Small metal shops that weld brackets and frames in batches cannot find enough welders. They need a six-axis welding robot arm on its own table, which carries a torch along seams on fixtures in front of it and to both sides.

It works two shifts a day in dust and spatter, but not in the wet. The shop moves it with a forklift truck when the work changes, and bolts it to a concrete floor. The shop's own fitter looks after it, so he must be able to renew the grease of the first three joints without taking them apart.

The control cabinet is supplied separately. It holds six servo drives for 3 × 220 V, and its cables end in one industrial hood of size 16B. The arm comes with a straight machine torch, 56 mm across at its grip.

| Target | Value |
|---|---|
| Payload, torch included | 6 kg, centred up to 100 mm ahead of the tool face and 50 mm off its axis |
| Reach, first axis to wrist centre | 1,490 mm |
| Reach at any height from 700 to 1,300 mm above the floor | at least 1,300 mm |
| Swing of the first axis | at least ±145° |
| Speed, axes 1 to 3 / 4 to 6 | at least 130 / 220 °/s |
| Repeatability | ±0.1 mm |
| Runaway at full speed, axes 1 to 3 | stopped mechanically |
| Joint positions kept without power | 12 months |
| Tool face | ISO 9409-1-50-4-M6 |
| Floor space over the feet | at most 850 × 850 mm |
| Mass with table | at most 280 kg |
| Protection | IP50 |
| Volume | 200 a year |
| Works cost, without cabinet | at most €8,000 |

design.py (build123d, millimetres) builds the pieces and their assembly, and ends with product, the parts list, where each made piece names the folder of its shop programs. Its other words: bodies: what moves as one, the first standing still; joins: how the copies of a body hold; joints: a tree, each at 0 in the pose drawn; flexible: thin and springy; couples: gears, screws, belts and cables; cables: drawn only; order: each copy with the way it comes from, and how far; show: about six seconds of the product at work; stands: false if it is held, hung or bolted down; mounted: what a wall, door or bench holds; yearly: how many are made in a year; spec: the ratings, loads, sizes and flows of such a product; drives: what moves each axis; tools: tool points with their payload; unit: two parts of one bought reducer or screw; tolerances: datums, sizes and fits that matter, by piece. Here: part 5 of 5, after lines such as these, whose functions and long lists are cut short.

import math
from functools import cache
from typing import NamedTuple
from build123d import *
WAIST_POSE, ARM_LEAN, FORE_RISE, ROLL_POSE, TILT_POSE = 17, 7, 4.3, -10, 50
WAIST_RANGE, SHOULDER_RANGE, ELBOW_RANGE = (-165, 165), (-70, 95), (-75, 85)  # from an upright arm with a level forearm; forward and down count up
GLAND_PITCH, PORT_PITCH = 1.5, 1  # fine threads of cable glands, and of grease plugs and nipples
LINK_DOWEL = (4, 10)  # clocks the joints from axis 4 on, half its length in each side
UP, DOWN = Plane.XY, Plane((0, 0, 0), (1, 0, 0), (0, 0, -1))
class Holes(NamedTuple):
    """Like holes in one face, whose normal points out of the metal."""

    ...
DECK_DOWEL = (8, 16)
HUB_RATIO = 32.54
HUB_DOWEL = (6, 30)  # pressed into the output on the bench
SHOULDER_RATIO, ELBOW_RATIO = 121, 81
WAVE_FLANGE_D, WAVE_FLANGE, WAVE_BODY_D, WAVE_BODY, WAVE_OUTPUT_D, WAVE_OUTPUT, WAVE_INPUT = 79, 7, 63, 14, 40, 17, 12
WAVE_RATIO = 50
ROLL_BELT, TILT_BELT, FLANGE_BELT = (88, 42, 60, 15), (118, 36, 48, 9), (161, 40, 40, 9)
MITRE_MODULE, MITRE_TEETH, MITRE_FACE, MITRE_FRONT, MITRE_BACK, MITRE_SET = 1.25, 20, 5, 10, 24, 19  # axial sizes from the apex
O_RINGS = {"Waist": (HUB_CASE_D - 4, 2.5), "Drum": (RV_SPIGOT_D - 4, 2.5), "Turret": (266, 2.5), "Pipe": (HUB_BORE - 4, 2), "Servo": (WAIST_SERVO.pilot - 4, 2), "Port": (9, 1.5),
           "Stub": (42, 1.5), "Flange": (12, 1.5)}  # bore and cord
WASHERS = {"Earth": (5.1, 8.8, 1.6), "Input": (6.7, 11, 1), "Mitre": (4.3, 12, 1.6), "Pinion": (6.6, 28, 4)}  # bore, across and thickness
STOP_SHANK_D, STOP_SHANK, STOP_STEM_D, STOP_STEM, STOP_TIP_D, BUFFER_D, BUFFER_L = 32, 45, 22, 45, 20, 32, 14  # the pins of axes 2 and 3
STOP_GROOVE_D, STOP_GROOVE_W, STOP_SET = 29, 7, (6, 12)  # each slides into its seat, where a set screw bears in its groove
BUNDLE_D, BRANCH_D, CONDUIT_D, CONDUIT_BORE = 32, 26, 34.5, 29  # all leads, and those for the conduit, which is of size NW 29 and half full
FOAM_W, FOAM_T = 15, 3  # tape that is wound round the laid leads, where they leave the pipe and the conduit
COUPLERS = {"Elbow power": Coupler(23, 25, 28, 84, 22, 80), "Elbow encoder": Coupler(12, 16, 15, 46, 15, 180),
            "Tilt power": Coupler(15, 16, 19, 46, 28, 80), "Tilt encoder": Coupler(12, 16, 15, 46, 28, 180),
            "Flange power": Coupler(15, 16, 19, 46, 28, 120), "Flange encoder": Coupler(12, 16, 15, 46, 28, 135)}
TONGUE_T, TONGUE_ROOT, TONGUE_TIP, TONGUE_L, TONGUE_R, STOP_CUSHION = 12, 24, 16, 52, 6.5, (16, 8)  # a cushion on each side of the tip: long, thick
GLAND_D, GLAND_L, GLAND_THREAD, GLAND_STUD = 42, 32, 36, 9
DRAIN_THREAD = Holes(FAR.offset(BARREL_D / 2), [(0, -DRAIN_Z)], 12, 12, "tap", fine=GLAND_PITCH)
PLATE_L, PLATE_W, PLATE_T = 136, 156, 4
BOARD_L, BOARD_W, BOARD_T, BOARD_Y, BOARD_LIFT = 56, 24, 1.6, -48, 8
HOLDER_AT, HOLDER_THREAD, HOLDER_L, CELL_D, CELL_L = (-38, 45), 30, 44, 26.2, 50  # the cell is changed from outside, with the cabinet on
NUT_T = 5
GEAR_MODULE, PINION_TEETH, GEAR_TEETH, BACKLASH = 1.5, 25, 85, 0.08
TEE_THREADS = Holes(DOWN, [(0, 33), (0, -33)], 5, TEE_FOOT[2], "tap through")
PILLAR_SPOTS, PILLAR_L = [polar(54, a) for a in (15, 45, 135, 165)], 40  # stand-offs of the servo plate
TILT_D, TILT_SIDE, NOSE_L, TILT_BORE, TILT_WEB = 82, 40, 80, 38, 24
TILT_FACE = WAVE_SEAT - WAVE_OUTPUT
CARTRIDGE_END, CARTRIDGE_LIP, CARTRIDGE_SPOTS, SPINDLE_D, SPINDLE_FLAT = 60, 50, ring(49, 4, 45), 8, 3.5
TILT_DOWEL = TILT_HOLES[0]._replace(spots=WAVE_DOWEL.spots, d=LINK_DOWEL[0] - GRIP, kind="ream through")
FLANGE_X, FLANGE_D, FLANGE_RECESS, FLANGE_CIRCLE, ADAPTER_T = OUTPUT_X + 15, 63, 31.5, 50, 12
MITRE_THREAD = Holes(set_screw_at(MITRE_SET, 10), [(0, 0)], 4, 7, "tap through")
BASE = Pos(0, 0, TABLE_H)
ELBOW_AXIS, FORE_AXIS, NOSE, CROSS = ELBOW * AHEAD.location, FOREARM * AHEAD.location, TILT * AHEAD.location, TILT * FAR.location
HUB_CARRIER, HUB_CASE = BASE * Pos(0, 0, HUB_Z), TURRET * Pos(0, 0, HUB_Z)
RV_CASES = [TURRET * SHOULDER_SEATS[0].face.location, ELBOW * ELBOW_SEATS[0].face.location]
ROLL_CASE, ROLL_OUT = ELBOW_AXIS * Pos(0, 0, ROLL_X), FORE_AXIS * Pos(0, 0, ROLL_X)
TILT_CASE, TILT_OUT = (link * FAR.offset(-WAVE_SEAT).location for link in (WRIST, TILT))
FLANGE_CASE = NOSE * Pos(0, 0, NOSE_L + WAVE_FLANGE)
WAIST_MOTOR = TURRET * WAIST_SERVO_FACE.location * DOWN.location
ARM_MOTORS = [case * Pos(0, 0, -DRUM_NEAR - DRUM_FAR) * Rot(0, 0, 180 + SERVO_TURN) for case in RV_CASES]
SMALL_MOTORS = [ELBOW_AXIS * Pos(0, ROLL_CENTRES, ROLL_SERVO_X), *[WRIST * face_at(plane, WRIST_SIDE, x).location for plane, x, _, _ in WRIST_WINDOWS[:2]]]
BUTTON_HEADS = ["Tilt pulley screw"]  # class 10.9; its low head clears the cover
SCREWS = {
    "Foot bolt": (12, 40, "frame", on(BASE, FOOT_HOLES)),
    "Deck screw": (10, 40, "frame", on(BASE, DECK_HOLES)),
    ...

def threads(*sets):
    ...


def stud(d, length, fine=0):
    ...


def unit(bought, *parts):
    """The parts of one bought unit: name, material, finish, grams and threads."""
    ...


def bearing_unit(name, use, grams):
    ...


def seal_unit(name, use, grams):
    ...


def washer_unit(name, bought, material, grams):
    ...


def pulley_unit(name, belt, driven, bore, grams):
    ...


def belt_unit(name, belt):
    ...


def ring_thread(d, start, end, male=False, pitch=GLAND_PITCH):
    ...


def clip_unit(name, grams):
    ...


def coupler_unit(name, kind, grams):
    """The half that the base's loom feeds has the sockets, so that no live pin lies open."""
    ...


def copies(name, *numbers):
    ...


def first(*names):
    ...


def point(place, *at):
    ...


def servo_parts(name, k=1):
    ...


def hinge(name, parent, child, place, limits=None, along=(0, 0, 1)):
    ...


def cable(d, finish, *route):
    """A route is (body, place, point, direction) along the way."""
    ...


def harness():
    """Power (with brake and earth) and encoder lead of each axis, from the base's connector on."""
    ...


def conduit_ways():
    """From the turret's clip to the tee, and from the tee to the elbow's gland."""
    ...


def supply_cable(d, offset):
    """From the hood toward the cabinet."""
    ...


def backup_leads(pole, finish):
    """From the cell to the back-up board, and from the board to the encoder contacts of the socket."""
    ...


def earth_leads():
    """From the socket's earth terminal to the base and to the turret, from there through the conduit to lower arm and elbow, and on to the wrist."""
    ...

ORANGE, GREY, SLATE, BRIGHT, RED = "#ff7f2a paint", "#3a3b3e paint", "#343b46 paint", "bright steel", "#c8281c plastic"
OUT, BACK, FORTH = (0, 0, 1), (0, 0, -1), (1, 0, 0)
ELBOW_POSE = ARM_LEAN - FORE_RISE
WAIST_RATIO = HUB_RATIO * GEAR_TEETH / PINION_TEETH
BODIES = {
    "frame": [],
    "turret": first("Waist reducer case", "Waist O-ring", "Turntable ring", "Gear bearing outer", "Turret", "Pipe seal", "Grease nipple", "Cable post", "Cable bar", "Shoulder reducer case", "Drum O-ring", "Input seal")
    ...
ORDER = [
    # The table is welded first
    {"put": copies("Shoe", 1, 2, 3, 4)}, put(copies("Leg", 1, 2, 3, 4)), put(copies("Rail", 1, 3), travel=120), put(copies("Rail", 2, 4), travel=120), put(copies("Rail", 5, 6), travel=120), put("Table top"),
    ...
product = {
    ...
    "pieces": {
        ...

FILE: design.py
        **pulley_unit("Flange servo pulley", FLANGE_BELT, False, "11 with keyway", 38), **pulley_unit("Cross pulley", FLANGE_BELT, True, "8 with flat, counterbored", 34), **belt_unit("Flange belt", FLANGE_BELT),
        **unit(f"mitre gear, module {MITRE_MODULE}, {MITRE_TEETH} teeth, hardened, bore {SPINDLE_D}", ("Mitre gear", "hardened alloy steel", "blackened steel", 30, threads(MITRE_THREAD))),
        **bearing_unit("Gear", "gear", 52), **bearing_unit("Collar", "collar", 150), **bearing_unit("Tilt", "tilt", 105),
        **{f"{name} bearing {part}": {"bought": "BEARING 608"} for name in ("Mitre", "Input") for part in ("inner", "outer")},
        "Collar circlip": {"bought": "shaft circlip DIN 471 80 x 2.5, groove 76.5 x 2.65", "material": "spring steel", "finish": "blackened steel", "grams": 28, "flexible": True},
        "Mitre circlip": {"bought": "bore circlip DIN 472 22 x 1, groove 23 x 1.1", "material": "spring steel", "finish": "blackened steel", "grams": 1, "flexible": True},
        **seal_unit("Pipe seal", "pipe", 12), **seal_unit("Input seal", "input", 14), **seal_unit("Collar seal", "collar", 32), **seal_unit("Mitre seal", "mitre", 3), **seal_unit("Stub seal", "stub", 1),
        **unit("felt sealing strip 5 x 6, oiled", ("Felt strip", "felt", "grey felt", 9)),
        **{f"{use} O-ring": {"bought": f"ORING {inside}x{cord}", "material": "rubber NBR"} for use, (inside, cord) in O_RINGS.items()},

        **unit(f"polyurethane bush {STOP_TIP_D} x {BUFFER_D} x {BUFFER_L}, 90 Shore A", ("Stop buffer", "TPU", "black rubber", 9)),
        **unit(f"polyurethane pad {STOP_CUSHION[0]} x {TONGUE_T} x {STOP_CUSHION[1]}, 90 Shore A", ("Stop cushion", "TPU", "black rubber", 2)),
        **washer_unit("Earth", "spring lock washer M5, DIN 7980, square section, {} x {} x {}", "spring steel", 0.5),
        **washer_unit("Input", "bonded seal M6, {} x {} x {}, nitrile, 400 bar", "zinc steel", 0.35),  # keeps grease out of the input gear's bore; ring and lip are one piece
        **washer_unit("Mitre", "heavy washer M4, DIN 7349, 300 HV, {} x {} x {}", "hardened steel", 1.2),
        **unit("heavy washer M4, DIN 7349, 300 HV, {} x {} x {}".format(*WASHERS["Mitre"]), ("Pulley washer", "hardened steel", "zinc steel", 1.2)),
        **washer_unit("Pinion", "shaft end washer for M6, {} x {} x {}", "hardened steel", 18),
        **unit("crimp ring terminal M5, bare, 1.5-2.5 mm2", ("Earth lug", "copper, tinned", "tin", 0.9)),
        **unit(f"conduit clip for {CONDUIT_D} mm conduit, one screw M5", ("Conduit clip", "PA6", "black plastic", 9)),
        **unit(f"split tee for {CONDUIT_D} mm conduit, with a small branch and two feet M5", ("Conduit tee", "PA6", "black plastic", 36, threads(TEE_THREADS))),
        **unit("cable grommet for a 38 mm hole, open", ("Pipe grommet", "rubber", "black rubber", 5)),
        **{f"{name} foam": {"bought": f"closed-cell sealing tape {FOAM_W} x {FOAM_T}, EPDM, self-adhesive", "material": "foam", "finish": "black rubber", "grams": 0.6} for name in ("Pipe", "Conduit")},
        **unit("cable tie 4 x 120", ("Cable tie", "PA6", "white plastic", 0.6)), **unit("cable tie 4 x 150", ("Box tie", "PA6", "white plastic", 0.7)), **unit("double loop cable tie 4 x 300", ("Post tie", "PA6", "white plastic", 1.4)),
        **clip_unit("Harness", 21), **clip_unit("Lead", 8.5),
        **coupler_unit("Elbow power", "5 poles and earth, 630 V 28 A", 230), **coupler_unit("Elbow encoder", "A-coded, 8 poles, 30 V 2 A", 50),
        **coupler_unit("Tilt power", "coding 1, 5 poles and earth, 630 V 14 A", 65), **coupler_unit("Tilt encoder", "A-coded, 8 poles, 30 V 2 A", 50),
        **coupler_unit("Flange power", "coding 2, 5 poles and earth, 630 V 14 A", 65), **coupler_unit("Flange encoder", "X-coded, 8 poles, 50 V 0.5 A", 50),
        **unit("round lock nut M16x1.5", ("Receptacle nut", "brass, nickel plated", "nickel", 6, ring_thread(COUPLERS["Tilt power"].mount, 0, NUT_T))),
        **unit("grease nipple M10x1, straight, long", ("Grease nipple", "steel", "blackened steel", 12, stud(10, 7, PORT_PITCH))),
        **unit("taper screw plug DIN906 M8x1, steel, hexagon socket 4", ("Grease plug", "steel", "blackened steel", 2.5, stud(8, 8, PORT_PITCH))),  # with thread sealant; drawn without its taper
        **unit("taper screw plug DIN906 M8x1, steel, zinc plated, hexagon socket 4", ("Wrist grease plug", "steel", "zinc steel", 2.5, stud(8, 8, PORT_PITCH))),
        **unit("taper screw plug DIN906 M12x1.5, steel, hexagon socket 6", ("Drain plug", "steel", "blackened steel", 6, stud(DRAIN_THREAD.d, 10, GLAND_PITCH))),
        **unit(f"straight fitting for {CONDUIT_D} mm conduit, M{GLAND_THREAD}x1.5", ("Conduit gland", "PA6", "black plastic", 22, stud(GLAND_THREAD, GLAND_STUD, GLAND_PITCH))),
        **unit("panel holder for one C cell, M30x1.5", ("Cell holder", "PA6", "black plastic", 16, ring_thread(HOLDER_THREAD, 0, -12, True) + ring_thread(HOLDER_THREAD, 3, 10, True))),
        **unit("round lock nut M30x1.5", ("Holder nut", "PA6", "black plastic", 2, ring_thread(HOLDER_THREAD, 0, NUT_T))),
        **unit("screw cap M30x1.5 with contact, for a cell holder", ("Cell cap", "PA6", "black plastic", 6, ring_thread(HOLDER_THREAD, 3.5, 10))),
        **unit("lithium thionyl chloride cell ER26500, size C, 3.6 V 8.5 Ah, not rechargeable", ("Backup cell", "steel", "white plastic", 52)),
        **unit("industrial connector set 16B, 72 contacts, 250 V 10 A: bulkhead housing with two levers, hood and gland", ("Connector socket", "aluminium", "#b9bdbd paint", 230),
               ("Connector hood", "aluminium", "#a5aaa8 paint", 260), ("Hood gland", "PA6", "black plastic", 20)),
        **unit("hexagon standoff M3 x 8, male and female", ("Board standoff", "brass", "brass", 1.6, stud(3, PLATE_T) + threads(Holes(UP.offset(BOARD_LIFT), [(0, 0)], 3, 5.1)))),
        **unit("hexagon standoff M5 x 40, male and female", ("Servo standoff", "steel", "zinc steel", 17, stud(5, 9) + threads(Holes(UP.offset(PILLAR_L), [(0, 0)], 5, 8.5)))),
        # Current, gas and wire reach the torch by the welding set's own hose pack, which is left out like the cabinet
        **unit("straight machine welding torch with insulated body, without its hose pack", ("Torch body", "copper", "copper", 750), ("Torch cap", "PA6", "black plastic", 35), ("Torch nozzle", "ceramic", "#2a1c18 plastic", 25)),
        "Foot dowel": {"bought": "ISO2338 10x24"}, "Deck dowel": {"bought": "ISO2338 {}x{}".format(*DECK_DOWEL)}, "Turret dowel": {"bought": "ISO2338 8x16"}, "Hub dowel": {"bought": "ISO2338 {}x{}".format(*HUB_DOWEL)},
        "Link dowel": {"bought": "ISO2338 {}x{}".format(*LINK_DOWEL)}, "Tool dowel": {"bought": "ISO2338 6x16"},
        "Mitre set screw": {"bought": "ISO4026 M4x6"}, "Servo pulley set screw": {"bought": "ISO4026 M3x6"}, "Stop set screw": {"bought": "ISO4026 M{}x{}".format(*STOP_SET)},
        **{name: {"bought": f"{'ISO7380' if name in BUTTON_HEADS else 'ISO4762'} M{d}x{length}", "finish": ORANGE if name in ("Shoulder case screw", "Elbow case screw", "Collar screw", "Rear flange screw", "Front flange screw", "Cover screw") else "blackened steel"}
           for name, (d, length, _, _) in SCREWS.items()},
    },
    "bodies": {body: members + [copy for name, screw in SCREWS.items() if screw[2] == body for copy in copies(name)] for body, members in BODIES.items()},
    "joins": [
        # MIG fillets on the table
        *[[f"Shoe-{k}", f"Leg-{k}", "weld"] for k in range(1, 5)], *[[f"Rail-{k}", f"Leg-{n}", "weld"] for k in range(1, 5) for n in (k, k % 4 + 1)],
        *[[f"Rail-{k}", f"Rail-{n}", "weld"] for k in (5, 6) for n in (2, 4)], *[["Table top-1", f"Rail-{k}", "weld"] for k in range(1, 7)],
        *[[*first(a, b), "press"] for a, b in (("Cable pipe", "Base"), ("Pipe grommet", "Base"), ("Deck dowel", "Waist reducer carrier"), ("Gear bearing inner", "Centre gear"), ("Pipe seal", "Turret"), ("Input seal", "Turret"),
                                               ("Collar seal", "Collar"), ("Collar bearing inner", "Forearm hub"), ("Tilt bearing inner", "Cartridge"), ("Tool dowel", "Torch adapter"),
                                               ("Stub seal", "Input flange"), ("Conduit foam", "Conduit gland"))],
        *[join for k in (1, 2) for join in ([f"Stop buffer-{k}", f"Stop pin-{k}", "press"], [f"Stop cushion-{k}", "Waist stop-1", "glue"], [f"Mitre circlip-{k}", f"Cartridge-{k}", "snap"])],
        *[[f"Link dowel-{k}", f"{host}-1", "press"] for k, host in enumerate(("Forearm hub", "Forearm hub", "Wrist housing", "Tilt body", "Tool flange"), 1)],
        *[join for k in (1, 2) for join in ([f"Foot dowel-{k}", "Table top-1", "press"], [f"Input bearing outer-{k}", "Input flange-1", "press"], [f"Mitre seal-{k}", f"Cartridge-{k}", "press"], [f"Post tie-{k}", "Cable post-1", "tie"])],
        ["Input seal-2", "Elbow housing-1", "press"], *[[f"Turret dowel-{k}", "Turntable ring-1", "press"] for k in (1, 2)],
        *[[f"Hub dowel-{k}", f"{host} reducer carrier-1", "press"] for k, host in enumerate(3 * ["Shoulder"] + 3 * ["Elbow"], 1)],
        *[[f"Mitre bearing outer-{k}", f"Cartridge-{(k + 1) // 2}", "press"] for k in range(1, 5)],
        ["Collar circlip-1", "Forearm hub-1", "snap"], ["Torch clamp-1", "Torch body-1", "clamp"],
    ],
    "joints": [
        hinge("waist", "frame", "turret", BASE, [limit - WAIST_POSE for limit in WAIST_RANGE]),
        hinge("shoulder", "turret", "lower arm", RV_CASES[0], [limit + ARM_LEAN for limit in SHOULDER_RANGE], BACK),
        hinge("elbow", "lower arm", "elbow", RV_CASES[1], [limit - ELBOW_POSE for limit in ELBOW_RANGE], BACK),
        hinge("roll", "elbow", "forearm", ROLL_CASE, (-180 - ROLL_POSE, 180 - ROLL_POSE)),
        hinge("tilt", "forearm", "tilt body", TILT_CASE, (-115 - TILT_POSE, 115 - TILT_POSE)),
        hinge("flange", "tilt body", "tool", FLANGE_CASE, (-360, 360)),
        hinge("waist input", "turret", "waist input", HUB_CASE), hinge("waist rotor", "turret", "waist rotor", WAIST_MOTOR, along=BACK),
        hinge("shoulder rotor", "turret", "shoulder rotor", ARM_MOTORS[0], along=BACK), hinge("elbow rotor", "elbow", "elbow rotor", ARM_MOTORS[1], along=BACK),
        hinge("roll input", "elbow", "roll input", ROLL_CASE), hinge("roll rotor", "elbow", "roll rotor", SMALL_MOTORS[0]),
        hinge("tilt input", "forearm", "tilt input", TILT_CASE), hinge("tilt rotor", "forearm", "tilt rotor", SMALL_MOTORS[1], along=BACK),
        hinge("flange input", "tilt body", "flange input", FLANGE_CASE), hinge("cross spindle", "tilt body", "cross spindle", CROSS * Pos(0, 0, TILT_SIDE)), hinge("flange rotor", "forearm", "flange rotor", SMALL_MOTORS[2]),
    ],
    "couples": [
        {"follows": "waist input", "drive": "waist", "ratio": -HUB_RATIO, "between": first("Waist reducer input", "Waist reducer carrier"), "unit": True},
        {"follows": "waist rotor", "drive": "waist input", "ratio": -GEAR_TEETH / PINION_TEETH, "between": first("Waist pinion", "Centre gear")},
        {"follows": "shoulder rotor", "drive": "shoulder", "ratio": SHOULDER_RATIO, "between": first("Shoulder input gear", "Shoulder reducer carrier"), "unit": True},
        {"follows": "elbow rotor", "drive": "elbow", "ratio": -ELBOW_RATIO, "between": first("Elbow input gear", "Elbow reducer carrier"), "unit": True},
        {"follows": "roll input", "drive": "roll", "ratio": -WAVE_RATIO, "between": first("Roll reducer generator", "Roll reducer output"), "unit": True},
        {"follows": "roll rotor", "drive": "roll input", "between": first("Roll servo pulley", "Roll pulley"), "belt": "Roll belt-1"},
        {"follows": "tilt input", "drive": "tilt", "ratio": -WAVE_RATIO, "between": first("Wave reducer generator", "Wave reducer output"), "unit": True},
        {"follows": "tilt rotor", "drive": "tilt input", "between": first("Tilt servo pulley", "Tilt pulley"), "belt": "Tilt belt-1"},
        {"follows": "flange input", "drive": "flange", "ratio": -WAVE_RATIO, "between": ["Wave reducer generator-2", "Wave reducer output-2"], "unit": True},
        {"follows": "cross spindle", "drive": "flange input", "ratio": -1, "between": copies("Mitre gear", 1, 2)},
        {"follows": "flange rotor", "drive": "cross spindle", "between": first("Flange servo pulley", "Cross pulley"), "belt": "Flange belt-1"},
    ],
    # Torques are the lower of the reducer's rating and the servo's torque through its gearing; each drive limits its current to the joint's peak
    "drives": [
        {"joint": "waist", "by": servo_parts("Waist")[:2], "rated": 280, "peak": 840, "speed": round(18000 / WAIST_RATIO), "brake": True},
        {"joint": "shoulder", "by": servo_parts("Arm", 1)[:2], "rated": 412, "peak": 1029, "speed": 148, "brake": True},
        {"joint": "elbow", "by": servo_parts("Arm", 2)[:2], "rated": 310, "peak": 930, "speed": 222, "brake": True},
        {"joint": "roll", "by": servo_parts("Wrist", 1)[:2], "rated": 31, "peak": 93, "speed": 250, "brake": True},
        {"joint": "tilt", "by": servo_parts("Wrist", 2)[:2], "rated": 21, "peak": 44, "speed": 270, "brake": True},
        {"joint": "flange", "by": servo_parts("Wrist", 3)[:2], "rated": 20, "peak": 44, "speed": 337, "brake": True, "with": "tilt"},
    ],
    "tools": [{"on": "Tool flange-1", "at": point(NOSE, 0, 0, FLANGE_X), "payload_kg": 6}],
    # The cabinet holds the six drives, the brake relays and the two-channel stop circuit, which cuts the drives and drops the brakes.
    # Rails at the base's connector, by the power cable: drives 1 to 6, 3 x 220 V (5, 8, 8 and 3 x 1.6 A rated, three times that for a second,
    # on doubled contacts for axes 1 to 3); brakes, 24 V (3 x 0.8 and 3 x 0.3 A); earth. The cabinet's breakers and drives protect each of them.
    # Base, turret, lower arm, elbow and wrist housing each have an earth screw of their own on an unpainted face.
    # By the encoder cable: 5 V, 6 x 0.1 A, and a data pair for each encoder, which also reports its servo's thermal protector.
    # From the cell, through the back-up board: 3.6 V, 0.6 mA, while the cabinet is off; the cell lasts 14000 such hours.
    # Each servo has one power lead (phases, brake, earth) from its drive and brake relay, and one encoder lead to its drive's feedback input.
    # The leads of axes 3 to 6 run through the conduit to the junction box; inside the conduit they are left out
    # Those of axis 4 go on unbroken to its servo. Axis 3 parts at two receptacles in the elbow's far wall (28 A contacts for its 24 A peak), and axes 5 and 6
    # at four on the lead bracket (14 A for 4.8 A). A power connector has three phases, the brake pair and earth, and every connector carries the screen on its shell.
    "cables": [supply_cable(17, 6), supply_cable(12, -8.5), *[cable(CONDUIT_D, "black plastic", *length) for length in conduit_ways()], *harness(), *earth_leads(),
               *backup_leads(1, RED), *backup_leads(-1, "black plastic")],
    "order": ORDER,
    "show": [
        {"move": {"waist": -110, "shoulder": 12, "elbow": -8, "roll": 10}, "seconds": 1.4},
        {"move": {"shoulder": 46, "elbow": 2, "tilt": -48, "flange": 0}, "seconds": 1.2},
        {"move": {"waist": -90, "shoulder": 42, "elbow": 8, "roll": 28, "flange": -25}, "seconds": 0.9, "steady": True},
        {"move": {"waist": -70, "shoulder": 42, "elbow": 8, "roll": -8, "flange": 25}, "seconds": 0.9, "steady": True},
        {"move": {"waist": -50, "shoulder": 46, "elbow": 2, "roll": 10, "flange": 0}, "seconds": 0.9, "steady": True},
        {"move": {"waist": 60, "shoulder": -12, "elbow": -25, "roll": 90, "tilt": -20, "flange": 180}, "seconds": 1.6},
        {"move": {"waist": 0, "shoulder": 0, "elbow": 0, "roll": 0, "tilt": 0, "flange": 0}, "seconds": 1.2},
    ],
    "stands": False,
    # The tilt body's pilot and its dowel's hole are cut in one set-up, and held close to each other
    "tolerances": {"Tilt body": {"datums": [[WAVE_OUTPUT_D / 2 - 3, -TILT_FACE, 0], [WAVE_OUTPUT_D / 2, -TILT_FACE - 1, 0]],
                                 "features": [{"at": point(TILT_DOWEL.seats(-2)[0]), "size": "H7", "position": 0.02}, {"at": [WAVE_OUTPUT_D / 2, -TILT_FACE - 1, 0], "size": "H7", "position": 0.02}]}},
    "mounted": copies("Shoe", 1, 2, 3, 4),
    "spec": {"grams": 245000, "ip": 50},
}
